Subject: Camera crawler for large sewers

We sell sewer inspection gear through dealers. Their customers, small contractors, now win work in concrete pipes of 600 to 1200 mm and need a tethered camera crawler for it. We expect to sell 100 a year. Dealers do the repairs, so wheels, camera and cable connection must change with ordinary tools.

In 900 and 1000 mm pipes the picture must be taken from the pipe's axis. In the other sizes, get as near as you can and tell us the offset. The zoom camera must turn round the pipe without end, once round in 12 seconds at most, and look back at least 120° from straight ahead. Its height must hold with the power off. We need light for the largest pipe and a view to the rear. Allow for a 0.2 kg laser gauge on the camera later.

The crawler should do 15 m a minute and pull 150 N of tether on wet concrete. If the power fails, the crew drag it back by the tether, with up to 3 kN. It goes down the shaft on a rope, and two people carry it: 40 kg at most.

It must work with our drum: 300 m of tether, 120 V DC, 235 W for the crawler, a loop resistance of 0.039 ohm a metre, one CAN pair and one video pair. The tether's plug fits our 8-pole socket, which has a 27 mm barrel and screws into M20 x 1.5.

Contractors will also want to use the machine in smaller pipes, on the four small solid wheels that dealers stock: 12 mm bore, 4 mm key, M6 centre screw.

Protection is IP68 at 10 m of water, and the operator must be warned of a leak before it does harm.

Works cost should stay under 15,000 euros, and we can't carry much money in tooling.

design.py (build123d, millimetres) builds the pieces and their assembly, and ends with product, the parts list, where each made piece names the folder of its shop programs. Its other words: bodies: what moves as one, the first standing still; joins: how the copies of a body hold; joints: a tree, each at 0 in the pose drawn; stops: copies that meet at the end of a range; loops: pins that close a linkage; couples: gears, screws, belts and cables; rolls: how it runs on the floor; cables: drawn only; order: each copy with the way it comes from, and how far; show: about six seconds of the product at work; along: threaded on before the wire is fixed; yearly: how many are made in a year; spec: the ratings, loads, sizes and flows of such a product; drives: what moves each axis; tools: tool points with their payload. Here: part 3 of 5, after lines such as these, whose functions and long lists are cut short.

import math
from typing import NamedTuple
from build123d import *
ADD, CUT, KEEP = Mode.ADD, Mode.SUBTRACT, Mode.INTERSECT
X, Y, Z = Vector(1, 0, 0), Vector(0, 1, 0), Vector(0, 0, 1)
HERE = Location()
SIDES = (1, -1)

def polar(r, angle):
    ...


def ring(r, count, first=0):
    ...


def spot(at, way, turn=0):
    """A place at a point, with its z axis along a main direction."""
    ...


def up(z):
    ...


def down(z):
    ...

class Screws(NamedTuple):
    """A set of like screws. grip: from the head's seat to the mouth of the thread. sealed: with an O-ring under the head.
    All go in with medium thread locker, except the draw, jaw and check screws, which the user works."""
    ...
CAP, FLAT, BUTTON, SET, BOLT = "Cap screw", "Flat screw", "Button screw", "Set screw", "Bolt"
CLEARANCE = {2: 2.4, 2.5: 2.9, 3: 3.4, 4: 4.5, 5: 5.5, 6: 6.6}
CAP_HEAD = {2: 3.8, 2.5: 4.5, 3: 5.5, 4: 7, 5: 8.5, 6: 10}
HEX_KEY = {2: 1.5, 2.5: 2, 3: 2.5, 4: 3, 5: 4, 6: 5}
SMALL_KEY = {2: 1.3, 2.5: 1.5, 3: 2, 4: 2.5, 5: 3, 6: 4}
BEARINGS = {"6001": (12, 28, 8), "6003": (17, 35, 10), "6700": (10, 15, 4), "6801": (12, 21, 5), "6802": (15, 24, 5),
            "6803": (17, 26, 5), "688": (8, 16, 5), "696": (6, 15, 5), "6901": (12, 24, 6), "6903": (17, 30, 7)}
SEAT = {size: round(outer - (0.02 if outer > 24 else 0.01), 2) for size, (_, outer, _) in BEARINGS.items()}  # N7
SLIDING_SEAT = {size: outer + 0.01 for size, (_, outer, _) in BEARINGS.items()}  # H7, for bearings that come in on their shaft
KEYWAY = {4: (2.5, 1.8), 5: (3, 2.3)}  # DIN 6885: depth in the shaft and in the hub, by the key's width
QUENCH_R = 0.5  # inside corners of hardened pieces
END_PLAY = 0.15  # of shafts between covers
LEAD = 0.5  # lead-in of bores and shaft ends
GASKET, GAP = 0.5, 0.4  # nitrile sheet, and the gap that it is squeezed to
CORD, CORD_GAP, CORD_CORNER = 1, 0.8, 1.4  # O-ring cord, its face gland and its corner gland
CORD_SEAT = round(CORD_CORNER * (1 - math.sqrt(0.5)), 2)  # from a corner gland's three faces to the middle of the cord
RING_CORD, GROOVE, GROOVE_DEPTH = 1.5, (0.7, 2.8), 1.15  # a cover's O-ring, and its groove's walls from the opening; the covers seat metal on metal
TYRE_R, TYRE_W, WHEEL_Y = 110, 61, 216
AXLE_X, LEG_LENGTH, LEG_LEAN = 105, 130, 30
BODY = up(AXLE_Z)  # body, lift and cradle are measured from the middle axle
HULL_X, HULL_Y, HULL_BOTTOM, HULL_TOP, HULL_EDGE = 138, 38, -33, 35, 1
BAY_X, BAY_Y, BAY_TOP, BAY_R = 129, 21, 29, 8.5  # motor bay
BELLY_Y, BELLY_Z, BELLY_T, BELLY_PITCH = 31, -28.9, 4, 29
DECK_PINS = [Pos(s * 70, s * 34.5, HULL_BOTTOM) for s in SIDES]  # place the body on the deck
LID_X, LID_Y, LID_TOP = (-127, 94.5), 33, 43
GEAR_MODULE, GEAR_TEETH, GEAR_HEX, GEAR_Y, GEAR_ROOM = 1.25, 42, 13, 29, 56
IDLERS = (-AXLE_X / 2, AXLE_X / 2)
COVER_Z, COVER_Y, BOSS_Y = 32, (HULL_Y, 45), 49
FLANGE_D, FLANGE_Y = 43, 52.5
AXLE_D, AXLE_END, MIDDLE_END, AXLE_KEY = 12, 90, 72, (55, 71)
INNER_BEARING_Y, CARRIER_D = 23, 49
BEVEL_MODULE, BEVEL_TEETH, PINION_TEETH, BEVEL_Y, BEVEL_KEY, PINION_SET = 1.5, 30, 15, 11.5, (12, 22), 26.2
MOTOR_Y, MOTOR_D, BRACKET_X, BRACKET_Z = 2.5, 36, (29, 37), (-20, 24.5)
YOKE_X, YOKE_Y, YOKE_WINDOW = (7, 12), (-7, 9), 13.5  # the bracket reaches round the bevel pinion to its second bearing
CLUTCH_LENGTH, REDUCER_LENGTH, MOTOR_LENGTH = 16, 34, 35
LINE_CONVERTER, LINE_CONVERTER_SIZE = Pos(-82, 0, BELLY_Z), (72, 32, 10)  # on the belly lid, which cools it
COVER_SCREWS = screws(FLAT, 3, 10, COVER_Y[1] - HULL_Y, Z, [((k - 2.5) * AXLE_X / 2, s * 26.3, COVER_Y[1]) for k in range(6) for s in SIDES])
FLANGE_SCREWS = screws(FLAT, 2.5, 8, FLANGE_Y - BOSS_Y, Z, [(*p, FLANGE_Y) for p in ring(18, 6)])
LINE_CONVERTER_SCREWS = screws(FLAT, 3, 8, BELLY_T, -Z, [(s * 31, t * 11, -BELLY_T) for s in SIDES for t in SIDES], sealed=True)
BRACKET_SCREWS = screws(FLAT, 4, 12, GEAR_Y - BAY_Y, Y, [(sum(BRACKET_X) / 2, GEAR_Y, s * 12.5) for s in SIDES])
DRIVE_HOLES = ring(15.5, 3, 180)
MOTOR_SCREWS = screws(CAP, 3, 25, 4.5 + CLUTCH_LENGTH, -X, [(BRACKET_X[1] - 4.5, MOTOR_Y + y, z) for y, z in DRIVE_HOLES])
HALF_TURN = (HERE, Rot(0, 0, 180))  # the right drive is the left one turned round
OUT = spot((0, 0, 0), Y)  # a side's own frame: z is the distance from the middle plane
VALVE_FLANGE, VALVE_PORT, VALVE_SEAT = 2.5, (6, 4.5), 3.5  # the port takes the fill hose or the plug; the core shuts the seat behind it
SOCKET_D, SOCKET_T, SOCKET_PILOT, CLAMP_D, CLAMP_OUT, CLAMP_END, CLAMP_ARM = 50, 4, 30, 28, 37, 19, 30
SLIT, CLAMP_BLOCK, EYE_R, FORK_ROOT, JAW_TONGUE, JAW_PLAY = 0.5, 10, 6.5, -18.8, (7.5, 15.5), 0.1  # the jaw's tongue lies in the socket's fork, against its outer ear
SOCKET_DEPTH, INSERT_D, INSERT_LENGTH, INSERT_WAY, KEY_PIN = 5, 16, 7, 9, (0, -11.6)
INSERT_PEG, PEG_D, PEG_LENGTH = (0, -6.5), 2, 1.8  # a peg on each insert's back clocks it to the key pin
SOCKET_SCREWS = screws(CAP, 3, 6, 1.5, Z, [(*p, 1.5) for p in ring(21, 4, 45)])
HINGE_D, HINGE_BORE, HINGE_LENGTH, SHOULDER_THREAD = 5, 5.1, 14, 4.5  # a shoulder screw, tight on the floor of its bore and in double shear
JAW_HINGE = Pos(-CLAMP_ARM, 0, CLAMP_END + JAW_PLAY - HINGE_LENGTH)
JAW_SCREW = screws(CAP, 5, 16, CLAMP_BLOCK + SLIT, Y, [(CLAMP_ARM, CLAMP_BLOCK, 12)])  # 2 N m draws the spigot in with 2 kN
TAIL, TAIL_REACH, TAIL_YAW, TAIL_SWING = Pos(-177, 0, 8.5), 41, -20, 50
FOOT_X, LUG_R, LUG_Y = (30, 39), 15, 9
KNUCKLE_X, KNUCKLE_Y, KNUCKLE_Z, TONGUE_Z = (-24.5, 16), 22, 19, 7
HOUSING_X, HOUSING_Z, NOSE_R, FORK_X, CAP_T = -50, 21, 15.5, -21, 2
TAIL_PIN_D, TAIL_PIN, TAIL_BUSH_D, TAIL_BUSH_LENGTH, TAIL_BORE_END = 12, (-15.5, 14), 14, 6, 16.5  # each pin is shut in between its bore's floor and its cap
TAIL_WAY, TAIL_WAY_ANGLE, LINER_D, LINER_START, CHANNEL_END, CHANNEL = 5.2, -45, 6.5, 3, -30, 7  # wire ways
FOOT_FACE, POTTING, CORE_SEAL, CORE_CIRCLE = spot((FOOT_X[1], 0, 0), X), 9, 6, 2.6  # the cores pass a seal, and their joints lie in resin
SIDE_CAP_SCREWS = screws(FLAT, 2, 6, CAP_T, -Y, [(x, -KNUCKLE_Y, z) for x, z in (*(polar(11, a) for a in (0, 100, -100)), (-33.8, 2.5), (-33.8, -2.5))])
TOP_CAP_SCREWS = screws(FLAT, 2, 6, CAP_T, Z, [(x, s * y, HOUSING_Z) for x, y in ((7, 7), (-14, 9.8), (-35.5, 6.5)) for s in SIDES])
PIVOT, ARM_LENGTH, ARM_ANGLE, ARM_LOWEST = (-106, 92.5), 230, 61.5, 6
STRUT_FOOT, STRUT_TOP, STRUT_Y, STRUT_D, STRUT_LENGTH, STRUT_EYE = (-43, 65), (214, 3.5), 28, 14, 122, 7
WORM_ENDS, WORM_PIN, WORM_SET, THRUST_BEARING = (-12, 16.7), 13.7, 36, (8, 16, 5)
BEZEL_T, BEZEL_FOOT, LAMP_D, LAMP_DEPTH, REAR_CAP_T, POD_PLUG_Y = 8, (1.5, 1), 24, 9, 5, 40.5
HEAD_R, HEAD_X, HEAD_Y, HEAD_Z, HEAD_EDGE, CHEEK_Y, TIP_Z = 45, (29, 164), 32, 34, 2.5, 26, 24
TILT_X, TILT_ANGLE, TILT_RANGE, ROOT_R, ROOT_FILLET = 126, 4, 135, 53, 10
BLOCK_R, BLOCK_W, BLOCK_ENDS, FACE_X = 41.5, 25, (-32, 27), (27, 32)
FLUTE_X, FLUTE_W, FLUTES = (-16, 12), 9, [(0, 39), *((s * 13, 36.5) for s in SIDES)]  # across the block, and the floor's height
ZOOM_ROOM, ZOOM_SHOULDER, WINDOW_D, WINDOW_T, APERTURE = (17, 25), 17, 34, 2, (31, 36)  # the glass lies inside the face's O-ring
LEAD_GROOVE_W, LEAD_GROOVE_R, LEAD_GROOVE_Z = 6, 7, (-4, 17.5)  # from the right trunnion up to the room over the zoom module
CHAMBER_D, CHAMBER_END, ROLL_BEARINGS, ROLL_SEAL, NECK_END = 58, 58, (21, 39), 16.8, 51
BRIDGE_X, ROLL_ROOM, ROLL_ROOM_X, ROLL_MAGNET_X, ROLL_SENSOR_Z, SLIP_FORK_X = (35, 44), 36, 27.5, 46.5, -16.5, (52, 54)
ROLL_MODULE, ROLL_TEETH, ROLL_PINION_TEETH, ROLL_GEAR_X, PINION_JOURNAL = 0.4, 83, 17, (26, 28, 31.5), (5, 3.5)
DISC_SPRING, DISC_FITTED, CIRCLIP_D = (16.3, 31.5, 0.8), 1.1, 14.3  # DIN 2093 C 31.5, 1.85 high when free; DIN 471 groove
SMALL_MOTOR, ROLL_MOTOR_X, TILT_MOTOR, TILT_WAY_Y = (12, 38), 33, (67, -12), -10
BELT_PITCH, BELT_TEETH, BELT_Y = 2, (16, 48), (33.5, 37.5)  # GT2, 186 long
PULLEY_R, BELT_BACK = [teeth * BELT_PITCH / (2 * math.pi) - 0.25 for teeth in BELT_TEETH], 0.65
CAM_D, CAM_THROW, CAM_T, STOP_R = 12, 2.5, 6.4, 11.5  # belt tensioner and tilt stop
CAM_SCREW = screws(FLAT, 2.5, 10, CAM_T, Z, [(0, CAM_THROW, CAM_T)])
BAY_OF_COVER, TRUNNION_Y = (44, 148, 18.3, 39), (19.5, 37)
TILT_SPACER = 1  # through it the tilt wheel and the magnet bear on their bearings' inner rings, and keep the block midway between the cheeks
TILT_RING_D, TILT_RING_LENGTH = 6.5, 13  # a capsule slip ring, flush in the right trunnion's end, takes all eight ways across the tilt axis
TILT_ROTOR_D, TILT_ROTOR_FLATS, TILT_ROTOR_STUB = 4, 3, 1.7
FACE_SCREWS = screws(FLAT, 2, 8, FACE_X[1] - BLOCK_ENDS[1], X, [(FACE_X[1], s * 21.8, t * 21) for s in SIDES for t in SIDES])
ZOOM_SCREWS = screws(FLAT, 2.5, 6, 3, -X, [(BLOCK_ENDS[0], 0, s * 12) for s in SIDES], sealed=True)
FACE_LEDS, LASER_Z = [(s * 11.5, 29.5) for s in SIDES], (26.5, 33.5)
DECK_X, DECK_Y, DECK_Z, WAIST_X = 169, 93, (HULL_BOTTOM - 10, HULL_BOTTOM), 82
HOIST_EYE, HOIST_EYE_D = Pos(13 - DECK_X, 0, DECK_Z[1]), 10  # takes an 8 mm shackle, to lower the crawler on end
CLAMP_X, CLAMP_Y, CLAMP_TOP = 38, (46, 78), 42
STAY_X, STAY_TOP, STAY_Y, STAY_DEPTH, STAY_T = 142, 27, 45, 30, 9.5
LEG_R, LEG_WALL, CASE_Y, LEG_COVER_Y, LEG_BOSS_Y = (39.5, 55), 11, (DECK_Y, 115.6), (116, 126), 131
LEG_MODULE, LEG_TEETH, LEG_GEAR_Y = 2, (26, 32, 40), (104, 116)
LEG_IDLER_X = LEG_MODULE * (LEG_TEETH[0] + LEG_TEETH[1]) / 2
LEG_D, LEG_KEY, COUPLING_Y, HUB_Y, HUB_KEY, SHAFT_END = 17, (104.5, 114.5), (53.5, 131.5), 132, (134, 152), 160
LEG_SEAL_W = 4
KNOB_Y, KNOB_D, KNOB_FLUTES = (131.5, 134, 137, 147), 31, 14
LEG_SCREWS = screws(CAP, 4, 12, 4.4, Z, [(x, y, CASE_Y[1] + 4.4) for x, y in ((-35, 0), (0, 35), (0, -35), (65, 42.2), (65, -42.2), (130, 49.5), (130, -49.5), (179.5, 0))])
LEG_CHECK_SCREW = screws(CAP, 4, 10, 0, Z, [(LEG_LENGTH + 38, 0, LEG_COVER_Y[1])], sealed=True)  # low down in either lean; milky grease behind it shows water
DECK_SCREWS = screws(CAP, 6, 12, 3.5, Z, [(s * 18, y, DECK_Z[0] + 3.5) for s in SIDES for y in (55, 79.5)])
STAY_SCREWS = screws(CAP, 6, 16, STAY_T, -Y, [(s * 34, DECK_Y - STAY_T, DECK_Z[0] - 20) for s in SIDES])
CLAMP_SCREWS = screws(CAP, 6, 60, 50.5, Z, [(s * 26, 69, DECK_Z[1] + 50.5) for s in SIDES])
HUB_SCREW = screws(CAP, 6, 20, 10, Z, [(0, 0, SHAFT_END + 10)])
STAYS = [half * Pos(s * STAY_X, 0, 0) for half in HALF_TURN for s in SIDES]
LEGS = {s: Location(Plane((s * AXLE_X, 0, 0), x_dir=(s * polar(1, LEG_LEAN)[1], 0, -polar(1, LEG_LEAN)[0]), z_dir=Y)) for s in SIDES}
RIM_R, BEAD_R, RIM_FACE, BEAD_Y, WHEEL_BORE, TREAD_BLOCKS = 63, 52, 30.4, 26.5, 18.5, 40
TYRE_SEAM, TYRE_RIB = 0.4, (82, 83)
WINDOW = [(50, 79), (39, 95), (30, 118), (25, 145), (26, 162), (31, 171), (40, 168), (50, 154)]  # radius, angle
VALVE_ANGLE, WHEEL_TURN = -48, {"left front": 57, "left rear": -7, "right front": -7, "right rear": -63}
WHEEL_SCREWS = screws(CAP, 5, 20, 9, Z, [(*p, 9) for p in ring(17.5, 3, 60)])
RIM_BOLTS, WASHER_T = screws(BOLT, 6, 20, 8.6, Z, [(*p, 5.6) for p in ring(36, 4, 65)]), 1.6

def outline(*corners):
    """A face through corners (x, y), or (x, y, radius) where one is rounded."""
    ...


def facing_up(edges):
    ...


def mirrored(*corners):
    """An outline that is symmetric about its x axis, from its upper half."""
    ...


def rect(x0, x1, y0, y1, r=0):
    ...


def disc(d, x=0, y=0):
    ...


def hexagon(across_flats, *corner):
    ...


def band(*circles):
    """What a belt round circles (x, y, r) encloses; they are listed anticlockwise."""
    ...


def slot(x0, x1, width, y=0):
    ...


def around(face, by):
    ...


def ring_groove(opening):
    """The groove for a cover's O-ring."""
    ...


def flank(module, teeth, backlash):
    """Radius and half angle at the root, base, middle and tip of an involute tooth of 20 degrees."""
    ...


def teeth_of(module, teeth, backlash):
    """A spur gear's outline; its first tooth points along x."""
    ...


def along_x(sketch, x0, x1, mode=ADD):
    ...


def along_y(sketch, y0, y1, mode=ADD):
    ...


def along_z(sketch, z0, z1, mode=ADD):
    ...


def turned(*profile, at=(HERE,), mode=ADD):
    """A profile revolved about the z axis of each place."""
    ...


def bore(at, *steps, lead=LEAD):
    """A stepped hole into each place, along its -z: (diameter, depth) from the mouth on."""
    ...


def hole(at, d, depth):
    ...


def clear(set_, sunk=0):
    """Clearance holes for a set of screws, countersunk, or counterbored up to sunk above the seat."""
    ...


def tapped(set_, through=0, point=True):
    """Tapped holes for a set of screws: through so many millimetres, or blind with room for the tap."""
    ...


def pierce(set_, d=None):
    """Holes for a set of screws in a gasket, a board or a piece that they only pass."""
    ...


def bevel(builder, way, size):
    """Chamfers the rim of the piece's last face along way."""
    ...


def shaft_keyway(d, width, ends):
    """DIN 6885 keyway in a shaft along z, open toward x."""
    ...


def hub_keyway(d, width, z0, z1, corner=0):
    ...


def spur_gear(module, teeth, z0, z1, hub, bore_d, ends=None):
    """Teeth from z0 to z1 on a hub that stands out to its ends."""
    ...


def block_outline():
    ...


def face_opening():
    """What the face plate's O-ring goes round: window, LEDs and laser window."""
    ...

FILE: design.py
def lead_groove():
    """As deep as the trunnion's end; the zoom module slides past the leads that lie in it."""
    y = LEAD_GROOVE_R - TRUNNION_Y[0]
    return band(*[(y, z, LEAD_GROOVE_R) for z in LEAD_GROOVE_Z])


def make_tilt_block():
    with BuildPart() as block:
        along_x(block_outline(), *BLOCK_ENDS)
        along_x(rect(-ZOOM_ROOM[0], ZOOM_ROOM[0], -ZOOM_ROOM[1], ZOOM_ROOM[1], 6.5), BLOCK_ENDS[0] + ZOOM_SCREWS.grip, BLOCK_ENDS[1], CUT)
        along_x(rect(-15.5, 15.5, 10, 34, 4), BLOCK_ENDS[1] - 6, BLOCK_ENDS[1], CUT)
        along_x(lead_groove(), -LEAD_GROOVE_W / 2, LEAD_GROOVE_W / 2, CUT)
        along_x(ring_groove(face_opening()), BLOCK_ENDS[1] - GROOVE_DEPTH, BLOCK_ENDS[1], CUT)
        for y, floor in FLUTES:
            for side in SIDES:
                along_z(slot(*FLUTE_X, FLUTE_W, y), side * floor, side * BLOCK_R, CUT)
        bore([spot((0, s * BLOCK_W, 0), s * Y) for s in SIDES], (9, BLOCK_W - ZOOM_ROOM[0]), lead=0.3)
        tapped(FACE_SCREWS)
        clear(ZOOM_SCREWS)
    return block.part


def laser_outline(width):
    return Rot(0, 0, 90) * slot(*LASER_Z, width)


def make_face_plate():
    with BuildPart() as plate:
        along_x(block_outline(), *FACE_X)
        bevel(plate, X, 0.6)
        bore([spot((FACE_X[0], 0, 0), -X)], (WINDOW_D, WINDOW_T), (APERTURE[0], FACE_X[1] - FACE_X[0]), lead=0)
        bore([spot((FACE_X[1], 0, 0), X)], (APERTURE[0], FACE_X[1] - FACE_X[0]), lead=(APERTURE[1] - APERTURE[0]) / 2)
        hole([spot((FACE_X[1], *p), X) for p in FACE_LEDS], 8.1, FACE_X[1] - FACE_X[0])
        along_x(laser_outline(7), *FACE_X, CUT)
        clear(FACE_SCREWS)
    return plate.part


def make_belt_cam():
    """Turned about its screw, it takes up to 0.8 mm of slack out of the belt."""
    with BuildPart() as cam:
        turned((0, 0), (CAM_D, 0, 0.3), (CAM_D, CAM_T, 0.3), (0, CAM_T))
        clear(CAM_SCREW)
    return cam.part


def make_trunnion():
    """The right one seats the slip ring; the left one stays open, and lets the head's nitrogen into the tilt block."""
    floor = TRUNNION_Y[1] - TILT_RING_LENGTH
    with BuildPart() as trunnion:
        turned((5.5, TRUNNION_Y[0]), (9.04, TRUNNION_Y[0], LEAD), (9.04, BLOCK_W), (10, BLOCK_W), (10, TRUNNION_Y[1], LEAD),
               (TILT_RING_D, TRUNNION_Y[1], 0.3), (TILT_RING_D, floor), (5.5, floor))
        along_z(rect(4.3, 6, -5, 5), HEAD_Y + 0.5, TRUNNION_Y[1], CUT)
    return trunnion.part


# ================================================================ Cradle
def make_deck():
    half = [(CLAMP_X, CLAMP_Y[1]), (WAIST_X, DECK_Y), (DECK_X, DECK_Y)]
    with BuildPart() as deck:
        along_z(mirrored(*[(-x, y) for x, y in reversed(half)], *half), *DECK_Z)
        clear(DECK_SCREWS.at(*STAYS), sunk=7)
        bore(DECK_PINS, (3.98, 6), (3.8, 6.8), lead=0.3)
        bore([HOIST_EYE], (HOIST_EYE_D, DECK_Z[1] - DECK_Z[0]))
        tapped(CLAMP_SCREWS.at(*HALF_TURN), through=DECK_Z[1] - DECK_Z[0])
    return deck.part


def make_side_block():
    with BuildPart() as block:
        along_x(outline((CLAMP_Y[0], DECK_Z[1]), (CLAMP_Y[1], DECK_Z[1]), (CLAMP_Y[1], CLAMP_TOP), (LID_Y + 1.5, CLAMP_TOP), (LID_Y + 1.5, HULL_TOP), (CLAMP_Y[0], HULL_TOP)), -CLAMP_X, CLAMP_X)
        along_x(rect(CLAMP_Y[0], CLAMP_Y[1] - 5, DECK_Z[1], DECK_Z[1] + 0.4), -CLAMP_X, CLAMP_X, CUT)  # it rocks on its heel until the lip clamps the hull
        bevel(block, Y, 0.6)
        bore([OUT * down(CLAMP_Y[0])], (55, FLANGE_Y + 1 - CLAMP_Y[0]), (18, MIDDLE_END + 1 - CLAMP_Y[0]), lead=0)  # room for the middle axle
        clear(CLAMP_SCREWS, sunk=30)
    return block.part


def make_leg_bracket():
    spread, bottom = STAY_TOP + STAY_DEPTH * math.tan(math.radians(36.5)), DECK_Z[0] - STAY_DEPTH
    with BuildPart() as bracket:
        along_y(outline((-STAY_TOP, DECK_Z[0]), (STAY_TOP, DECK_Z[0]), (spread, bottom, 2), (-spread, bottom, 2)), STAY_Y, DECK_Y)
        along_x(rect(STAY_Y, DECK_Y - STAY_T, bottom, DECK_Z[0] - 10), -60, 60, CUT)
        tapped(DECK_SCREWS, through=10)
        pierce(STAY_SCREWS)
    return bracket.part


def leg_outline(inset=0):
    return band((0, 0, LEG_R[0] - inset), (LEG_LENGTH, 0, LEG_R[1] - inset))


def make_leg_case():
    with BuildPart() as case:
        along_z(leg_outline(), *CASE_Y)
        bevel(case, -Z, 6)
        along_z(leg_outline(LEG_WALL), LEG_GEAR_Y[0], CASE_Y[1], CUT)  # gear room and seats
        floor = up(LEG_GEAR_Y[0])
        bore([floor], (SEAT["6803"], 5), (21, LEG_GEAR_Y[0] - CASE_Y[0]))
        bore([down(CASE_Y[0])], (23, LEG_SEAL_W), lead=0.3)
        bore([floor * Pos(LEG_IDLER_X, 0)], (9.98, 7))
        bore([floor * Pos(LEG_LENGTH, 0)], (SLIDING_SEAT["6903"], 7), (25, 8))
        for s in SIDES:  # either lean
            tapped(STAY_SCREWS.at(Pos(s * STAY_X, 0, 0)).seen_from(LEGS[s]), point=False)
        tapped(LEG_SCREWS)
    return case.part


def make_leg_cover():
    with BuildPart() as cover:
        along_z(leg_outline(), *LEG_COVER_Y)
        bevel(cover, Z, 7)
        for x, d in ((0, 42), (LEG_LENGTH, 46)):
            turned((0, LEG_COVER_Y[1]), (d + 10, LEG_COVER_Y[1]), (d, LEG_BOSS_Y), (0, LEG_BOSS_Y), at=[Pos(x, 0)])
        inside, through = down(LEG_COVER_Y[0]), LEG_BOSS_Y - LEG_COVER_Y[0]  # seats
        bore([inside], (SLIDING_SEAT["6803"], 5 + END_PLAY), (21, through))
        bore([Pos(LEG_IDLER_X, 0) * inside], (10.02, 6))
        bore([Pos(LEG_LENGTH, 0) * inside], (SLIDING_SEAT["6003"], 10 + END_PLAY), (27, through))
        for x, d in ((0, 23), (LEG_LENGTH, 30)):
            bore([Pos(x, 0, LEG_BOSS_Y)], (d, LEG_SEAL_W), lead=0.3)
        clear(LEG_SCREWS, sunk=7)
        tapped(LEG_CHECK_SCREW, through=LEG_COVER_Y[1] - LEG_COVER_Y[0])
    return cover.part


def make_leg_gasket():
    with BuildPart() as gasket:
        along_z(leg_outline() - leg_outline(LEG_WALL), 0, GASKET)
        pierce(LEG_SCREWS.seen_from(up(CASE_Y[1])))
    return gasket.part


def make_coupling():
    start, end, relief = *COUPLING_Y, AXLE_KEY[1] + 1
    with BuildPart() as coupling:
        turned((AXLE_D + 0.03, start, LEAD), (24, start, LEAD), (24, CASE_Y[0] - 0.5, LEAD), (LEG_D, CASE_Y[0] - 0.5), (LEG_D, end, 1), (6.6, end), (6.6, AXLE_END), (AXLE_D + 0.03, AXLE_END),
               (AXLE_D + 0.03, relief + 3), (16.4, relief + 3), (16.4, relief), (AXLE_D + 0.03, relief))
        hub_keyway(AXLE_D, 4, start, relief)
        shaft_keyway(LEG_D, 5, LEG_KEY)
    return coupling.part


def make_knob():
    base, skirt, neck, top = KNOB_Y
    with BuildPart() as knob:
        turned((6.2, base), (38, base), (38, skirt, LEAD), (22, skirt), (22, neck), (KNOB_D, neck, LEAD), (KNOB_D, top, 1), (9.92, top), (9.92, top - 6), (6.2, top - 6))
        for p in ring(KNOB_D / 2 + 2.3, KNOB_FLUTES):
            along_z(disc(6.4, *p), neck, top, CUT)
    return knob.part


def make_leg_pinion():
    with BuildPart() as gear:
        spur_gear(LEG_MODULE, LEG_TEETH[0], LEG_GEAR_Y[0] + 0.5, LEG_GEAR_Y[1] - 0.5, 21, LEG_D + 0.03)
        hub_keyway(LEG_D, 5, *LEG_GEAR_Y, QUENCH_R)
    return gear.part


def make_leg_idler():
    with BuildPart() as gear:
        spur_gear(LEG_MODULE, LEG_TEETH[1], LEG_GEAR_Y[0] + 0.5, LEG_GEAR_Y[1] - 0.5, 21, 14, ends=(LEG_GEAR_Y[0] + 0.1, LEG_GEAR_Y[1] - 0.1))
    return gear.part


def make_leg_gear():
    with BuildPart() as gear:
        spur_gear(LEG_MODULE, LEG_TEETH[2], LEG_GEAR_Y[0] + 0.5, LEG_KEY[1], 22, LEG_D + 0.03, ends=(LEG_GEAR_Y[0], LEG_KEY[1] + 0.3))
        hub_keyway(LEG_D, 5, *LEG_GEAR_Y, QUENCH_R)
    return gear.part


def make_wheel_shaft():
    start, collar = LEG_GEAR_Y[0] - 7, LEG_KEY[1] + 0.3
    with BuildPart() as shaft:
        turned((0, start), (LEG_D, start, LEAD), (LEG_D, collar), (21, collar), (21, LEG_GEAR_Y[1]), (LEG_D, LEG_GEAR_Y[1]), (LEG_D, SHAFT_END, 1), (0, SHAFT_END))
        shaft_keyway(LEG_D, 5, LEG_KEY)
        shaft_keyway(LEG_D, 5, HUB_KEY)
        tapped(HUB_SCREW)
    return shaft.part


def make_wheel_hub():
    seat, pilot, relief = SHAFT_END + HUB_SCREW.grip, WHEEL_BORE - 0.06, HUB_KEY[1] + 1
    with BuildPart() as hub:
        turned((LEG_D + 0.03, HUB_Y, LEAD), (44, HUB_Y, 1), (44, WHEEL_Y, LEAD), (pilot, WHEEL_Y), (pilot, WHEEL_Y + 4, LEAD), (11, WHEEL_Y + 4), (11, seat), (6.6, seat), (6.6, SHAFT_END),
               (LEG_D + 0.03, SHAFT_END), (LEG_D + 0.03, relief + 3), (22.4, relief + 3), (22.4, relief), (LEG_D + 0.03, relief))
        hub_keyway(LEG_D, 5, HUB_Y, relief)
        tapped(WHEEL_SCREWS.at(up(WHEEL_Y)))
    return hub.part


# ================================================================ Bought parts, drawn to their outer sizes
def make_screw(kind, d, length):
    tip, key = [(d, -length, 0.12 * d), (0, -length)], HEX_KEY[d] if kind == CAP else SMALL_KEY[d] - 0.5 * (kind == SET)
    top = {CAP: d, FLAT: 0, BUTTON: 0.55 * d, SET: 0, BOLT: 4}[kind]
    head = {CAP: [(CAP_HEAD[d], top, 0.08 * d), (CAP_HEAD[d], 0), (d, 0)], FLAT: [(2.24 * d, 0), (d, -0.62 * d)], SET: [(d, 0)], BOLT: [(d, top)],
            BUTTON: [(0.9 * d, top), (1.5 * d, 0.36 * d), (1.9 * d, 0.1 * d), (1.9 * d, 0), (d, 0)]}[kind]
    with BuildPart() as screw:
        turned((0, top), *head, *tip)
        if kind == BOLT:
            along_z(hexagon(10), 0, top)
        else:
            along_z(hexagon(key), top - (0.55 if kind == CAP else 0.45) * d, top, CUT)
    return screw.part


def make_sleeve(inner, outer, length):
    """Washer, bush, needle bearing, spacer, ring magnet or glass."""
    with BuildPart() as sleeve:
        turned((inner, 0), (outer, 0), (outer, length), (inner, length))
    return sleeve.part


def make_dowel(d, length):
    with BuildPart() as dowel:
        turned((0, 0), (d, 0, 0.1 * d), (d, length, 0.1 * d), (0, length))
    return dowel.part


def make_nut():
    with BuildPart() as nut:
        along_z(hexagon(10), 0, 5.2)
        turned((0, 5.2), (9.4, 5.2), (8, 7), (0, 7))
        hole([up(7)], 6, 7)
    return nut.part


def make_inner_ring(size):
    d, outer, width = BEARINGS[size]
    return make_sleeve(d, d + 0.32 * (outer - d), width)


def make_outer_ring(size):
    d, outer, width = BEARINGS[size]
    inner, land = d + 0.32 * (outer - d) + 0.1, outer - 0.32 * (outer - d)
    with BuildPart() as race:
        turned((inner, 0.3), (land, 0.3), (land, 0), (outer, 0), (outer, width), (land, width), (land, width - 0.3), (inner, width - 0.3))
    return race.part


def make_lip_seal(d, outer, width):
    """Pressure on its open side, at z = 0, closes the lip."""
    with BuildPart() as seal:
        turned((outer, 0), (outer, width), (d + 1, width), (d - 0.3, 0.8), (d + 1.6, 0.4), (d + 2.4, width - 1), (outer - 2, width - 1), (outer - 2, 0))
    return seal.part


def make_twin_seal(d, outer, width):
    """Two opposed lips: one holds the gas in, the other the water out."""
    half = [(d + 1, width / 2 - 0.2), (d - 0.3, 0.7), (d + 1.4, 0.3), (d + 2.4, width / 2 - 0.5), (outer - 2, width / 2 - 0.5), (outer - 2, 0), (outer, 0)]
    with BuildPart() as seal:
        turned(*half, *[(size, width - z) for size, z in reversed(half)])
    return seal.part


def make_cover_ring(opening):
    """An O-ring as it lies in its groove."""
    path = around(opening, sum(GROOVE) / 2).outer_wire()
    with BuildPart() as o_ring:
        sweep(Plane(path @ 0, z_dir=path % 0) * disc(RING_CORD), path)
    return o_ring.part


def make_disc_spring():
    """Drawn a tenth into the gear and the spacer that it presses on."""
    (inner, outer, thickness), low, high = DISC_SPRING, -0.1, DISC_FITTED + 0.1
    with BuildPart() as spring:
        turned((outer, low), (outer, low + thickness), (inner, high), (inner, high - thickness))
    return spring.part


def make_circlip():
    with BuildPart() as clip:
        along_z(disc(18, 0, -0.35).fuse(rect(-4, 4, 6, 10.7, 1.5)).clean() - [disc(CIRCLIP_D), rect(-0.6, 0.6, 0, 12), disc(1.7, 2.3, 8.8), disc(1.7, -2.3, 8.8)], 0, 1)
    return clip.part


def make_thrust_ring(on_shaft):
    """A thrust ball bearing's shaft washer with the balls, from z = 0, or its housing washer."""
    d, outer, width = THRUST_BEARING
    with BuildPart() as washer:
        if on_shaft:
            turned((d, 0), (outer - 0.2, 0), (outer - 0.2, 1.5), (outer - 1, 1.5), (outer - 1, width - 1.5), (d + 1, width - 1.5), (d + 1, 1.5), (d, 1.5))
        else:
            turned((d + 0.2, width - 1.5), (outer, width - 1.5), (outer, width), (d + 0.2, width))
    return washer.part


def make_o_ring(d, in_corner=False):
    """A corner gland presses it onto the pilot."""
    with BuildPart() as o_ring:
        Torus(d / 2 + (CORD_SEAT if in_corner else CORD / 2), CORD / 2)
    return o_ring.part


def make_pilot_ring():
    """The roll unit's O-ring, between its groove's root and the head's bore."""
    with BuildPart() as o_ring:
        Torus((CHAMBER_D - GROOVE_DEPTH) / 2, RING_CORD / 2)
    return o_ring.part

def make_insert():
    """Plug or socket insert, behind its mating face at z = 0."""
    with BuildPart() as insert:
        turned((0, 0), (INSERT_D - 0.1, 0), (INSERT_D - 0.1, -INSERT_LENGTH, 0.3), (0, -INSERT_LENGTH))
        turned((0, 0), (PEG_D, 0), (PEG_D, -PEG_LENGTH, 0.3), (0, -PEG_LENGTH), at=[Pos(*INSERT_PEG, -INSERT_LENGTH)])
    return insert.part


def make_core_bung(d, length):
    """Seal or resin round the tail's cores."""
    with BuildPart() as bung:
        along_z(disc(d) - [disc(1.05, *p) for p in ring(CORE_CIRCLE, 6)], 0, length)
    return bung.part


def make_key(width, length):
    with BuildPart() as key:
        along_x(Rot(0, 0, 90) * slot(width / 2, length - width / 2, width + 0.02), 0, width)
    return key.part


def make_box(length, width, height):
    """A potted module."""
    with BuildPart() as module:
        along_z(rect(-length / 2, length / 2, -width / 2, width / 2, 1), 0, height)
    return module.part


def make_line_converter():
    length, width, height = LINE_CONVERTER_SIZE
    with BuildPart() as module:
        along_z(rect(-length / 2, length / 2, -width / 2, width / 2, 1), 0, height)
        hole([seat * up(-BELLY_T) for seat in LINE_CONVERTER_SCREWS.seats], LINE_CONVERTER_SCREWS.d, 6)
    return module.part


def d_section(d):
    return disc(d) & rect(-d, d, -d, d / 2 - (1 if d >= 8 else 0.5))


def make_drive_motor():
    """Planetary reducer and brushless motor, behind the face at z = 0."""
    end = -REDUCER_LENGTH - MOTOR_LENGTH
    with BuildPart() as motor:
        turned((8.1, 0), (MOTOR_D, 0, LEAD), (MOTOR_D, -REDUCER_LENGTH, LEAD), (MOTOR_D - 3, -REDUCER_LENGTH), (MOTOR_D - 3, -REDUCER_LENGTH - 2), (MOTOR_D, -REDUCER_LENGTH - 2, LEAD),
               (MOTOR_D, end + 5), (MOTOR_D - 4, end + 5), (MOTOR_D - 4, end, 1), (0, end), (0, -12), (8.1, -12))
        hole([Pos(*p) for p in DRIVE_HOLES], 3, 6)
    return motor.part


def make_motor_shaft(d, inside, length):
    with BuildPart() as shaft:
        along_z(disc(d), -inside, 0.4)
        along_z(d_section(d), 0.4, length)
    return shaft.part


def make_clutch():
    with BuildPart() as clutch:
        turned((12.1, 0), (MOTOR_D, 0, LEAD), (MOTOR_D, CLUTCH_LENGTH, LEAD), (15.96, CLUTCH_LENGTH), (15.96, CLUTCH_LENGTH + 3), (12.1, CLUTCH_LENGTH + 3))
        hole([Pos(*p, CLUTCH_LENGTH) for p in DRIVE_HOLES], CLEARANCE[3], CLUTCH_LENGTH)
    return clutch.part


def make_clutch_shaft():
    end, journal = (CLUTCH_LENGTH + BRACKET_X[1] - x for x in YOKE_X)
    with BuildPart() as shaft:
        along_z(disc(12), 1, CLUTCH_LENGTH + 2.5)
        along_z(disc(7.98), CLUTCH_LENGTH + 2.5, CLUTCH_LENGTH + 8)
        along_z(d_section(8) & disc(7.98), CLUTCH_LENGTH + 8, journal)
        turned((0, journal), (5.98, journal), (5.98, end, LEAD), (0, end))
        along_z(d_section(8), 1, 9, CUT)
    return shaft.part


def bevel_teeth(teeth, mate, face=7):
    """Straight bevel teeth on their root cone. The apex is at the origin, and the gear lies toward +z."""
    cone, distance = math.atan2(teeth, mate), BEVEL_MODULE * math.hypot(teeth, mate) / 2
    along, across = Vector(math.sin(cone), 0, math.cos(cone)), Vector(math.cos(cone), 0, -math.sin(cone))
    virtual = teeth / math.cos(cone)
    side = [polar(r, half) for r, half in flank(BEVEL_MODULE, virtual, 0.22)]
    side = [(r - BEVEL_MODULE * virtual / 2, w) for r, w in [(side[0][0] - 0.6, side[0][1]), *side[1:]]]
    heel = [along * distance + across * h + Y * w for h, w in (*side, *[(h, -w) for h, w in reversed(side)])]
    toe = 1 - face / distance
    tooth = Solid.make_loft([Wire.make_polygon([p * f for p in heel]) for f in (toe, 1)], ruled=True)
    root, under = (along * distance - across * depth for depth in (1.25 * BEVEL_MODULE, 1.25 * BEVEL_MODULE + 1.2))
    turned((0, under.Z * toe), (2 * under.X * toe, under.Z * toe), (2 * root.X * toe, root.Z * toe), (2 * root.X, root.Z), (2 * under.X, under.Z), (0, under.Z))
    add([Rot(0, 0, k * 360 / teeth) * tooth for k in range(teeth)])


def make_bevel_gear():
    with BuildPart() as gear:
        bevel_teeth(BEVEL_TEETH, PINION_TEETH)
        turned((0, 12), (22, 12), (22, BAY_Y - MOTOR_Y), (15.8, BAY_Y - MOTOR_Y), (15.8, INNER_BEARING_Y - MOTOR_Y), (0, INNER_BEARING_Y - MOTOR_Y))
        along_z(disc(AXLE_D - 0.03), 0, 30, CUT)
        hub_keyway(AXLE_D, 4, 0, 30)
    return gear.part


def make_bevel_pinion():
    with BuildPart() as pinion:
        bevel_teeth(PINION_TEETH, BEVEL_TEETH)
        along_z(disc(15), 22, BRACKET_X[0] - 0.5)
        along_z(disc(10.4), 22, BRACKET_X[0])
        along_z(d_section(8), 0, 30, CUT)
        hole([spot((0, 7.5, PINION_SET), Y)], 3, 5)
    return pinion.part


def make_lift_motor():
    with BuildPart() as motor:
        turned((6.1, -LEAD), (16.5, -LEAD), (16.5, 0), (32, 0, LEAD), (32, -38), (30, -38), (30, -88, 1), (0, -88), (0, -10), (6.1, -10))
        hole([Pos(s * 13, 0) for s in SIDES], 3, 6)
    return motor.part


def make_small_motor():
    """A four-stage planetary reducer of 12 mm and its motor."""
    d, length = SMALL_MOTOR
    with BuildPart() as motor:
        turned((3.1, 0), (d, 0, 0.3), (d, -length, 0.3), (0, -length), (0, -6), (3.1, -6))
        along_z(rect(-d, d, d / 2 - 1, d), -length, 0, CUT)  # the set screw bears on this flat
    return motor.part


def make_roll_pinion():
    d, length = PINION_JOURNAL
    with BuildPart() as pinion:
        along_z(teeth_of(ROLL_MODULE, ROLL_PINION_TEETH, 0.04) - d_section(3), 0, ROLL_GEAR_X[2] - ROLL_GEAR_X[1])
        turned((0, -length), (d, -length, 0.3), (d, 0), (0, 0))
    return pinion.part


def make_pulley(k, *bores):
    with BuildPart() as pulley:
        along_z(disc(2 * PULLEY_R[k]) - [disc(1.15, *p) for p in ring(PULLEY_R[k] - 0.2, BELT_TEETH[k])] - bores, HEAD_Y + TILT_SPACER, BELT_Y[1] + 0.5)
    return pulley.part


def make_belt():
    loop = lambda more: band((*TILT_MOTOR, PULLEY_R[0] + more), (TILT_X, 0, PULLEY_R[1] + more))
    with BuildPart() as belt:
        along_y(loop(BELT_BACK) - loop(0), *BELT_Y)
    return belt.part


def make_tilt_magnet():
    with BuildPart() as magnet:
        along_z(disc(16) - disc(10.05), HEAD_Y + TILT_SPACER, HEAD_Y + TILT_SPACER + 3)
    return magnet.part


def make_slip_ring():
    with BuildPart() as stator:
        turned((0, -16), (8.45, -16), (8.45, 0), (4.1, 0), (4.1, -10), (0, -10))
    return stator.part


def make_slip_rotor():
    return make_motor_shaft(4, 9.9, SLIP_FORK_X[1] + 1 - NECK_END)


def make_tilt_slip_ring():
    d, room = TILT_RING_D - 0.05, TILT_ROTOR_D + 0.1
    with BuildPart() as stator:
        turned((0, -TILT_RING_LENGTH), (d, -TILT_RING_LENGTH, 0.3), (d, 0), (room, 0), (room, -10), (0, -10))
    return stator.part


def make_tilt_slip_rotor():
    d, half = TILT_ROTOR_D, TILT_ROTOR_FLATS / 2
    with BuildPart() as rotor:
        along_z(disc(d), -9.9, 0)
        along_z(disc(d) & rect(-half, half, -d, d), 0, TILT_ROTOR_STUB)
    return rotor.part


def make_zoom_module():
    back = BLOCK_ENDS[0] + ZOOM_SCREWS.grip
    with BuildPart() as camera:
        along_x(rect(-16, 16, -20, 20, 4), back, ZOOM_SHOULDER)
        along_x(disc(30), ZOOM_SHOULDER, 26)
        bore([spot((26, 0, 0), X)], (24, 2), lead=1)
        hole([seat * up(-ZOOM_SCREWS.grip) for seat in ZOOM_SCREWS.seats], ZOOM_SCREWS.d, 5)
    return camera.part


def make_laser_window():
    with BuildPart() as window:
        along_x(laser_outline(6.9), FACE_X[0], FACE_X[1] - 1.5)
    return window.part


def make_lamp():
    with BuildPart() as lamp:
        along_z(disc(LAMP_D), -LAMP_DEPTH, BEZEL_T - 4.5)
        for p in ring(5.3, 3, 90):  # three reflectors
            turned((0, -1), (3, -1), (8.6, BEZEL_T - 4.5), (0, BEZEL_T - 4.5), at=[Pos(*p)], mode=CUT)
    return lamp.part


def make_rear_camera():
    with BuildPart() as camera:
        turned((0, -24), (30, -24), (30, 0), (23.9, 0), (23.9, REAR_CAP_T), (12, REAR_CAP_T), (10, REAR_CAP_T - 1), (0, REAR_CAP_T - 1))
    return camera.part


def make_gland(thread, across, length):
    with BuildPart() as gland:
        turned((0, -6), (thread, -6), (thread, 0.45 * length), (across, 0.75 * length), (across - 3, length), (0, length))
        along_z(hexagon(across), 0, 0.18 * length)
        along_z(hexagon(across), 0.35 * length, 0.75 * length)
        hole([up(length)], 6.2, length + 6)
    return gland.part


def make_fill_valve():
    """The hose's nipple screws into its port and pushes the core open; spring and gas shut it before the nipple's seal lets go."""
    with BuildPart() as valve:
        turned((0, -7), (10, -7, 0.6), (10, 0), (16, 0), (16, VALVE_FLANGE, 0.8), (0, VALVE_FLANGE))
        bore([up(VALVE_FLANGE)], VALVE_PORT, (3, VALVE_FLANGE + VALVE_SEAT), (6.5, VALVE_FLANGE + 7), lead=0)
        along_z(hexagon(VALVE_PORT[0] + 0.1), VALVE_FLANGE - 1.5, VALVE_FLANGE, CUT)  # for the key that fits it
    return valve.part


def make_valve_core():
    with BuildPart() as core:
        turned((0, -7), (2, -7), (2, -VALVE_SEAT - 1.5), (5, -VALVE_SEAT - 1.5), (5, -VALVE_SEAT), (1.4, -VALVE_SEAT), (1.4, VALVE_FLANGE - VALVE_PORT[1]), (0, VALVE_FLANGE - VALVE_PORT[1]))
    return core.part


def make_fill_plug():
    """It keeps dirt off the core, and is the second seal."""
    d, depth = VALVE_PORT
    with BuildPart() as plug:
        turned((0, 0.5 - depth), (d, 0.5 - depth, 0.4), (d, 0), (11, 0), (11, 2.5, 0.6), (0, 2.5))
        along_z(hexagon(4), 0, 2.5, CUT)
    return plug.part


def make_tether_socket():
    with BuildPart() as socket:
        turned((0, -9), (20, -9, 1), (20, 0), (30, 0), (30, 3, LEAD), (27, 3), (27, 16, 1), (21, 16), (21, 6), (0, 6))
        along_z(disc(40) - rect(-20, 20, -14, 14), 0, 3, CUT)
        for p in ring(6, 8):
            along_z(disc(1.6, *p), 6, 13)
    return socket.part


def make_shoulder_screw(shoulder, d=5.5, head=10):
    with BuildPart() as screw:
        turned((0, -SHOULDER_THREAD), (4, -SHOULDER_THREAD, 0.4), (4, 0), (d, 0), (d, shoulder), (head, shoulder), (head, shoulder + 3, LEAD), (0, shoulder + 3))
        along_z(hexagon(3), shoulder + 1, shoulder + 3, CUT)
    return screw.part


def strut_eye():
    along_y(disc(11).fuse(rect(-4.5, 4.5, 0, 11)).clean() - disc(5.56), -STRUT_EYE / 2, STRUT_EYE / 2)


def make_strut_cylinder():
    with BuildPart() as cylinder:
        strut_eye()
        groove = STRUT_LENGTH - 19
        turned((0, 11), (STRUT_D, 11, 1), (STRUT_D, groove - 0.6), (STRUT_D - 1, groove), (STRUT_D, groove + 0.6), (STRUT_D, STRUT_LENGTH, 1), (6.06, STRUT_LENGTH), (6.06, 14), (0, 14))
    return cylinder.part


def make_strut_rod():
    with BuildPart() as rod:
        strut_eye()
        turned((0, 9), (9.5, 9), (9.5, 19), (11, 19), (11, 21), (6, 21), (6, 138), (0, 138))
    return rod.part


def tyre_section(inset, crown):
    """Half of the casing's section and its mirror image, inset from the outside, in the plane XZ."""
    half = TYRE_W / 2 - inset
    points = [(BEAD_R, BEAD_Y - inset), (RIM_R, BEAD_Y - inset), (80, half), (crown - 10, half - 3.5)]
    edges = [Edge.make_three_point_arc(points[3], (crown, 0), (points[3][0], -points[3][1])), Edge.make_line(points[0], (BEAD_R, -points[0][1]))]
    for s in SIDES:
        side = [(r, s * y) for r, y in points]
        edges += [Edge.make_line(*side[:2]), Edge.make_three_point_arc(*side[1:])]
    return Plane.XZ * facing_up(edges)


def make_tyre():
    zigzag = [(4, -4.6), (10, -4.6), (13.5, 0.2), (19.5, 0.2), (23, -2.4), (32, -2.4), (32, 2.6), (24, 2.6), (20.5, 4.2), (12, 4.2), (8.5, -0.4), (4, -0.4)]
    with BuildPart() as groove:
        along_x(outline(*[(around, across) for across, around in zigzag]), 90, TYRE_R + 1)
        along_y(outline((TYRE_R - 4, 0), (TYRE_R - 6, 13), (TYRE_R - 17, 33), (TYRE_R + 1, 33), (TYRE_R + 1, 0)), -6, 6, KEEP)
    pitch = 360 / TREAD_BLOCKS
    with BuildPart() as tyre:
        revolve(tyre_section(0, TYRE_R), Axis.Z)
        revolve(tyre_section(4, TYRE_R - 9), Axis.Z, mode=CUT)
        along_z(disc(2 * TYRE_R + 2) - disc(2 * (TYRE_R - TYRE_SEAM)), -TYRE_SEAM, TYRE_SEAM, CUT)  # the mould's parting line
        for side in SIDES:  # a fine rib round each sidewall
            along_z(disc(2 * TYRE_RIB[1]) - disc(2 * TYRE_RIB[0]), side * (TYRE_W / 2 - 2), side * (TYRE_W / 2 + 0.3))
        add([Rot(0, 0, (k + row / 2) * pitch) * Rot(180 * row, 0, 0) * groove.part for k in range(TREAD_BLOCKS) for row in (0, 1)], mode=CUT)
    return tyre.part


def make_inner_tube():
    with BuildPart() as tube:
        revolve(tyre_section(4.05, TYRE_R - 9.05), Axis.Z)
        revolve(tyre_section(5, TYRE_R - 10) & Plane.XZ * rect(BEAD_R + 1, TYRE_R, -40, 40), Axis.Z, mode=CUT)
        hole([Rot(0, 0, VALVE_ANGLE) * spot((BEAD_R + 2, 0, 3.5), X)], 6.05, 4)
    return tube.part


def make_tyre_valve():
    with BuildPart() as valve:
        along_x(disc(6, 0, 3.5), 44, BEAD_R + 1)
        turned((0, 0.3), (7, 0.3), (7, 14), (8, 14), (8, 22, 1), (0, 22), at=[Pos(44, 0)])
    return valve.part


def rim_half(web):
    turned((46, 0), (2 * BEAD_R, 0), (2 * BEAD_R, BEAD_Y), (2 * WINDOW[0][0], BEAD_Y), (2 * WINDOW[0][0] - 1, web), (46, web))
    hole([Pos(s.position.X, s.position.Y, web) for s in RIM_BOLTS.seats], CLEARANCE[6], web)


def rim_flange():
    turned((2 * WINDOW[0][0], BEAD_Y), (2 * RIM_R, BEAD_Y), (2 * RIM_R, RIM_FACE, 0.6), (2 * WINDOW[0][0], RIM_FACE))


def make_inner_rim():
    with BuildPart() as rim:
        rim_half(3)
        rim_flange()
    return rim.part


def make_outer_rim():
    with BuildPart() as rim:
        rim_half(4)
        along_z(Rot(0, 0, VALVE_ANGLE) * slot(44, 56, 9), 0, 7, CUT)
    return rim.part


def make_spoked_face():
    edge, face = WINDOW[0][0] - 0.1, 17
    points = [polar(edge, WINDOW[0][1]), *[polar(*p) for p in WINDOW[1:-1]], polar(edge, WINDOW[-1][1])]
    window = facing_up([Edge.make_spline([Vector(*p) for p in points]), Edge.make_three_point_arc(points[0], polar(edge, 115), points[-1])])
    with BuildPart() as spokes:
        turned((0, 0), (46, 0), (46, face - 6), (2 * edge - 1, BEAD_Y - 2), (2 * edge - 1, BEAD_Y), (2 * edge + 2, BEAD_Y), (2 * edge + 2, RIM_FACE), (2 * edge, RIM_FACE), (46, face), (0, face))
        for k in range(4):
            along_z(Rot(0, 0, 90 * k) * window, 0, RIM_FACE, CUT)
        rim_flange()
        bore([up(face)], (WHEEL_BORE, face))
        along_z(rect(0, WHEEL_BORE / 2 + 1.8, -2.5, 2.5), 0, face, CUT)
        hole([Pos(*p, face) for p in ring(20.5, 2, 86)], 2.4, 3)
        clear(WHEEL_SCREWS, sunk=face)
    return spokes.part


# ================================================================ Where each copy sits, and the order of assembly
PLACES, BODIES, JOINS, JOINTS, COUPLES, DRIVES, LOOPS, STOPS, WHEELS = {}, {"frame": []}, [], [], [], [], [], [], []


class Stage:
    """A sub-assembly: its frame, the body that its pieces move with, and its steps."""

    count = {}

    def __init__(self, name, frame, body="frame"):
        Stage.count[name] = Stage.count.get(name, 0) + 1
        self.name, self.frame, self.body, self.steps = f"{name} {Stage.count[name]}", frame, body, []

    def copy(self, piece, place=HERE, body=None):
        PLACES.setdefault(piece, []).append(self.frame * place)
        name = f"{piece}-{len(PLACES[piece])}"
        BODIES.setdefault(body or self.body, []).append(name)
        return name

    def step(self, copies, way, travel=40, **more):
        self.steps.append({"put": copies, "from": direction(self.frame, way), "travel": travel, **more} if self.steps else {"put": copies})

    def fit(self, piece, place=HERE, way=None, body=None, travel=40, **joins):
        """One copy, which comes from way (or along its own z) and is joined to others: press=, glue=, clamp=."""
        name = self.copy(piece, place, body)
        self.step([name], way or axis_of(place), travel)
        JOINS.extend([name, other, kind] for kind, other in joins.items())
        return name

    def screw(self, set_, body=None, travel=0, sideways=None):
        """sideways: the line along which each is brought in from its own side, where there is no straight way."""
        kind = f"Sealed {set_.kind.lower()}" if set_.sealed else set_.kind
        names = [self.copy(f"{kind} M{set_.d:g}x{set_.length:g}", seat, body) for seat in set_.seats]
        way, travel = axis_of(set_.seats[0]), travel or set_.length + 2
        if sideways:
            for name, seat in zip(names, set_.seats):
                self.steps.append({"put": [name], "path": [direction(self.frame, way, travel), direction(self.frame, sideways, math.copysign(40, seat.position.dot(sideways)))]})
        else:
            self.step(names, way, travel)
        return names

    def unit(self, fixed, moving, place, body, way=None, travel=40, turn=0):
        """A bought unit's fixed and moving part, which go in together."""
        names = [self.copy(fixed, place), self.copy(moving, place * Rot(0, 0, turn), body)]
        self.step(names, way or axis_of(place), travel)
        return names

    def bearing(self, size, place, housing, body, way=None, travel=40):
        """Pressed into its housing; gives the inner ring."""
        outer, inner = self.unit(f"Bearing {size} outer ring", f"Bearing {size} inner ring", place, body, way, travel)
        JOINS.append([outer, housing, "press"])
        return inner

    def bearing_on(self, size, place, shaft, body, way=None, travel=40):
        """Pressed on its shaft by the inner ring; the outer ring slides into its seat later."""
        _, inner = self.unit(f"Bearing {size} outer ring", f"Bearing {size} inner ring", place, body, way, travel)
        JOINS.append([inner, shaft, "press"])

    def key(self, width, ends, d, place, shaft, body=None, lift_out=0):
        name = self.copy(f"Key {width}x{ends[1] - ends[0]:g}", place * Pos(d / 2 - KEYWAY[width][0], 0, ends[0]), body)
        side, out = axis_of(place * Rot(0, 90, 0)), axis_of(place)
        if lift_out:
            self.steps.append({"put": [name], "path": [direction(self.frame, side, 4), direction(self.frame, out, lift_out)]})
        else:
            self.step([name], side, 8)
        JOINS.append([name, shaft, "press"])

    def mount(self, other, way, travel=60, **more):
        """What is fitted to the other stage from here on is fitted in place."""
        self.steps.append({"group": other.name, "steps": other.steps})
        self.step(["@" + other.name], way, travel, **more)
        other.steps = self.steps

    def hinge(self, name, on, place, way=None, **more):
        JOINTS.append({"name": name, "type": "hinge", "on": on, "moves": more.pop("moves", name), "at": point(self.frame * place), "axis": direction(self.frame, way or axis_of(place)), **more})


def axis_of(place):
    return (place * up(1)).position - place.position


def point(place):
    return [round(v, 3) for v in place.position]


def direction(frame, way, length=1):
    return [round(v * length, 5) for v in (frame * Pos(way)).position - frame.position]


def meshing(mate, mate_teeth, place, teeth):
    """The place, turned the least that sets its teeth in the gaps of its mate's."""
    toward = lambda a, b: math.degrees(math.atan2((a.inverse() * b).position.Y, (a.inverse() * b).position.X))
    turn = toward(place, mate) - (0.5 - toward(mate, place) * mate_teeth / 360) * 360 / teeth
    return place * Rot(0, 0, math.remainder(turn, 360 / teeth))


def gearing(follows, drive, ratio, follower, driver, **more):
    COUPLES.append({"follows": follows, "drive": drive, "ratio": ratio, "between": [follower, driver], **more})


def fit_socket(stage, place):
    """The clamp socket, still open; gives what plugs a unit into it and locks its spigot."""
    stage.fit("O-ring 30x1", place * up(-CORD_SEAT), travel=10)
    group = Stage("socket", stage.frame * place, stage.body)
    socket = group.fit("Socket")
    group.fit("Socket insert", up(SOCKET_T), glue=socket)
    group.fit("Dowel 3x8", Pos(*KEY_PIN, SOCKET_T - 5), press=socket)
    group.fit("O-ring 16x1", up(SOCKET_T - CORD_GAP / 2), travel=20)
    stage.mount(group, axis_of(place), 20)
    stage.screw(SOCKET_SCREWS.at(place))
    jaw, frame = stage.copy("Socket jaw", place), stage.frame * place
    stage.steps.append({"put": [jaw], "path": [direction(frame, Y, 2 * EYE_R + 1), direction(frame, Z, 25)]})
    stage.fit("Hinge screw", place * JAW_HINGE, travel=22)

    def plug_in(later, unit, spigot, travel):
        later.mount(unit, X, travel, aside={jaw: direction(frame, Y, 6)})
        later.screw(JAW_SCREW.at(later.frame.inverse() * frame), stage.body)
        JOINS.append([jaw, spigot, "clamp"])

    return plug_in


def fit_valve(stage, place):
    stage.step([stage.copy("Fill valve", place), stage.copy("Valve core", place)], axis_of(place), 10)
    stage.fit("Fill plug", place * up(VALVE_FLANGE), travel=10)


def fit_axle_gear(group, shaft, body):
    """The gear, and the outer bearing that keeps it on its hexagon."""
    gear = group.fit("Axle gear", body=body, travel=70)
    group.bearing_on("6001", up(COVER_Y[0]), shaft, body, travel=60)
    return gear


def fit_side(body, hull, half, side):
    """One side's motor, clutch, bevel pair and five gears; gives its end axles, each with its place and motor.
    Each axle gets its gear and both bearings on the bench press, and then slides into the hull by hand."""
    out, way = half * OUT, axis_of(half * OUT)
    motor_body, middle = f"{side} motor", f"{side} middle axle"
    face = spot((BRACKET_X[1] + CLUTCH_LENGTH, MOTOR_Y, 0), -X)
    drive = Stage("drive", body.frame * half)
    bracket = drive.fit("Motor bracket")
    apex = spot((0, MOTOR_Y, 0), X) * Rot(0, 0, 180)
    rings = [drive.bearing("688", apex * up(BRACKET_X[0]), bracket, motor_body), drive.bearing("696", apex * up(YOKE_X[0]), bracket, motor_body, -X)]
    pinion = drive.fit("Bevel pinion", apex, Y, motor_body)
    clutch = drive.unit("Clutch", "Clutch shaft", face, motor_body, X)
    JOINS.extend([inner, clutch[1], "glue"] for inner in rings)  # sliding fits, with a weak retaining compound
    motor = drive.unit("Drive motor", "Drive motor shaft", face, motor_body, X)
    drive.screw(MOTOR_SCREWS)
    drive.screw(Screws(SET, 3, 4, 0, [apex * spot((0, 7, PINION_SET), Y)]), motor_body, travel=20)
    body.mount(drive, -Z, 70)
    body.screw(BRACKET_SCREWS.at(half))
    drive.hinge(motor_body, "frame", face, X)

    group = Stage("middle axle", body.frame * out)
    carrier = group.fit("Bearing carrier")
    inner = group.bearing("6901", up(INNER_BEARING_Y), carrier, middle)
    shaft = group.fit("Middle axle", body=middle, press=inner)
    centre = fit_axle_gear(group, shaft, middle)
    group.key(4, BEVEL_KEY, AXLE_D, HERE, shaft, middle)
    crown = group.fit("Bevel gear", up(MOTOR_Y), -Z, middle, press=shaft)
    body.mount(group, way)
    JOINS.append([carrier, hull, "glue"])
    body.hinge(middle, "frame", out * up(GEAR_Y), Y)
    gearing(motor_body, middle, BEVEL_TEETH / PINION_TEETH * (-1 if side == "left" else 1), pinion, crown)

    axles, shafts = {}, [(out, shaft, middle)]
    for s in SIDES:
        end = "front" if (half * Pos(s, 0, 0)).position.X > 0 else "rear"
        name, idler_name = f"{side} {end} axle", f"{side} {end} idler"
        idler_place = meshing(out, GEAR_TEETH, out * Pos(s * IDLERS[1], 0), GEAR_TEETH)
        place = meshing(idler_place, GEAR_TEETH, out * Pos(s * AXLE_X, 0), GEAR_TEETH)
        body.fit("Dowel 8x20", idler_place * up(22.5), press=hull)
        idler = body.fit("Idler gear", idler_place, body=idler_name)
        body.fit("Needle bearing HK0808", idler_place * up(GEAR_Y + 0.7), body=idler_name, press=idler)
        group = Stage("end axle", body.frame * place)
        shaft = group.fit("End axle", body=name)
        group.bearing_on("6901", up(INNER_BEARING_Y), shaft, name, -Z)
        gear = fit_axle_gear(group, shaft, name)
        body.mount(group, way)
        body.hinge(idler_name, "frame", idler_place * up(GEAR_Y), Y)
        body.hinge(name, "frame", place * up(GEAR_Y), Y)
        if end == "front":
            gearing(idler_name, name, -1, idler, gear)
            gearing(middle, idler_name, -1, centre, idler)
        else:
            gearing(idler_name, middle, -1, idler, centre)
            gearing(name, idler_name, -1, gear, idler)
        axles[s] = (end, place, motor)
        shafts.append((place, shaft, name))
    group = Stage("side cover", body.frame * out)
    group.fit("Side cover")
    group.fit("Side O-ring", up(COVER_Y[0] + GROOVE_DEPTH / 2), -Z)
    body.mount(group, way)
    body.screw(COVER_SCREWS.at(out))
    for place, shaft, name in shafts:
        seat = out * Pos((out.inverse() * place).position)
        body.fit("O-ring 28x1", seat * up(BOSS_Y - CORD_SEAT), travel=50)
        group = Stage("axle flange", body.frame * seat)
        flange = group.fit("Axle flange")
        group.fit("Lip seal 12x22x5", up(COVER_Y[0] + BEARINGS["6001"][2] + END_PLAY), -Z, press=flange)
        body.mount(group, way)
        body.screw(FLANGE_SCREWS.at(seat))
        if name != middle:
            body.key(4, AXLE_KEY, AXLE_D, place, shaft, name)
    return axles


def fit_tail_hinge(tail, name, place, body, tongue, tongue_body, pin_place, half_width):
    """A fork with two bushes, and one pin through it and the tongue, pressed in with retaining compound."""
    group = Stage(body, tail.frame, body)
    fork = group.fit(name, place)
    for z in (-half_width - 0.3 - TAIL_BUSH_LENGTH, half_width + 0.3):
        group.fit("Bush 12x14x6", pin_place * up(z), press=fork)
    tail.mount(group, axis_of(place * spot((0, 0, 0), -X)))
    pin = tail.fit("Tail pin", pin_place, body=tongue_body, press=tongue)
    tail.fit("Pin liner", pin_place * up(LINER_START), body=tongue_body, glue=pin)
    tail.fit("Window liner", pin_place * spot((LINER_D / 2, 0, 0), X), body=tongue_body, glue=pin)
    return fork

def build_tail():
    """It bears a pull of 4.4 kN. It is wired on the bench and plugs into the hull, which stays shut when it is changed."""
    tail = Stage("tail", BODY * TAIL)
    yaw, resin = Pos(-TAIL_REACH, 0, 0) * Rot(0, 0, TAIL_YAW), FOOT_FACE * up(-INSERT_LENGTH - POTTING)
    foot = tail.fit("Tail foot")
    knuckle = fit_tail_hinge(tail, "Tail knuckle", HERE, "tail knuckle", foot, "frame", spot((0, 0, 0), -Y), LUG_Y)
    fit_tail_hinge(tail, "Tail housing", yaw, "tail housing", knuckle, "tail knuckle", Pos(-TAIL_REACH, 0, 0) * Rot(0, 0, TAIL_WAY_ANGLE), TONGUE_Z)
    tail.fit("Tether socket", yaw * spot((HOUSING_X, 0, 0), -X), body="tail housing")
    tail.fit("Core seal", resin * up(-CORE_SEAL), press=foot)
    potting = tail.copy("Potting", resin)  # the insert, with the cores soldered on, is pushed home into the wet resin
    tail.steps.append({"put": [potting], "in_place": "poured"})
    JOINS.append([potting, foot, "glue"])
    tail.fit("Plug insert", FOOT_FACE, glue=foot)
    tail.fit("O-ring 16x1", FOOT_FACE * up(-CORD_GAP / 2), travel=10)
    tail.fit("Tail top cap", yaw, body="tail housing", travel=10)
    tail.screw(TOP_CAP_SCREWS.at(yaw), "tail housing")
    tail.fit("Tail side cap", way=-Y, body="tail knuckle", travel=10)
    tail.screw(SIDE_CAP_SCREWS, "tail knuckle")
    tail.hinge("tail pitch", "frame", HERE, Y, moves="tail knuckle", range=[0, 90], after={"lift": ARM_LOWEST - ARM_ANGLE, "bail": 90})
    tail.hinge("tail yaw", "tail knuckle", yaw, Z, moves="tail housing", range=[-TAIL_SWING - TAIL_YAW, TAIL_SWING - TAIL_YAW])
    STOPS.append({"joint": "tail pitch", "at": 0, "between": [knuckle, foot]})
    return tail
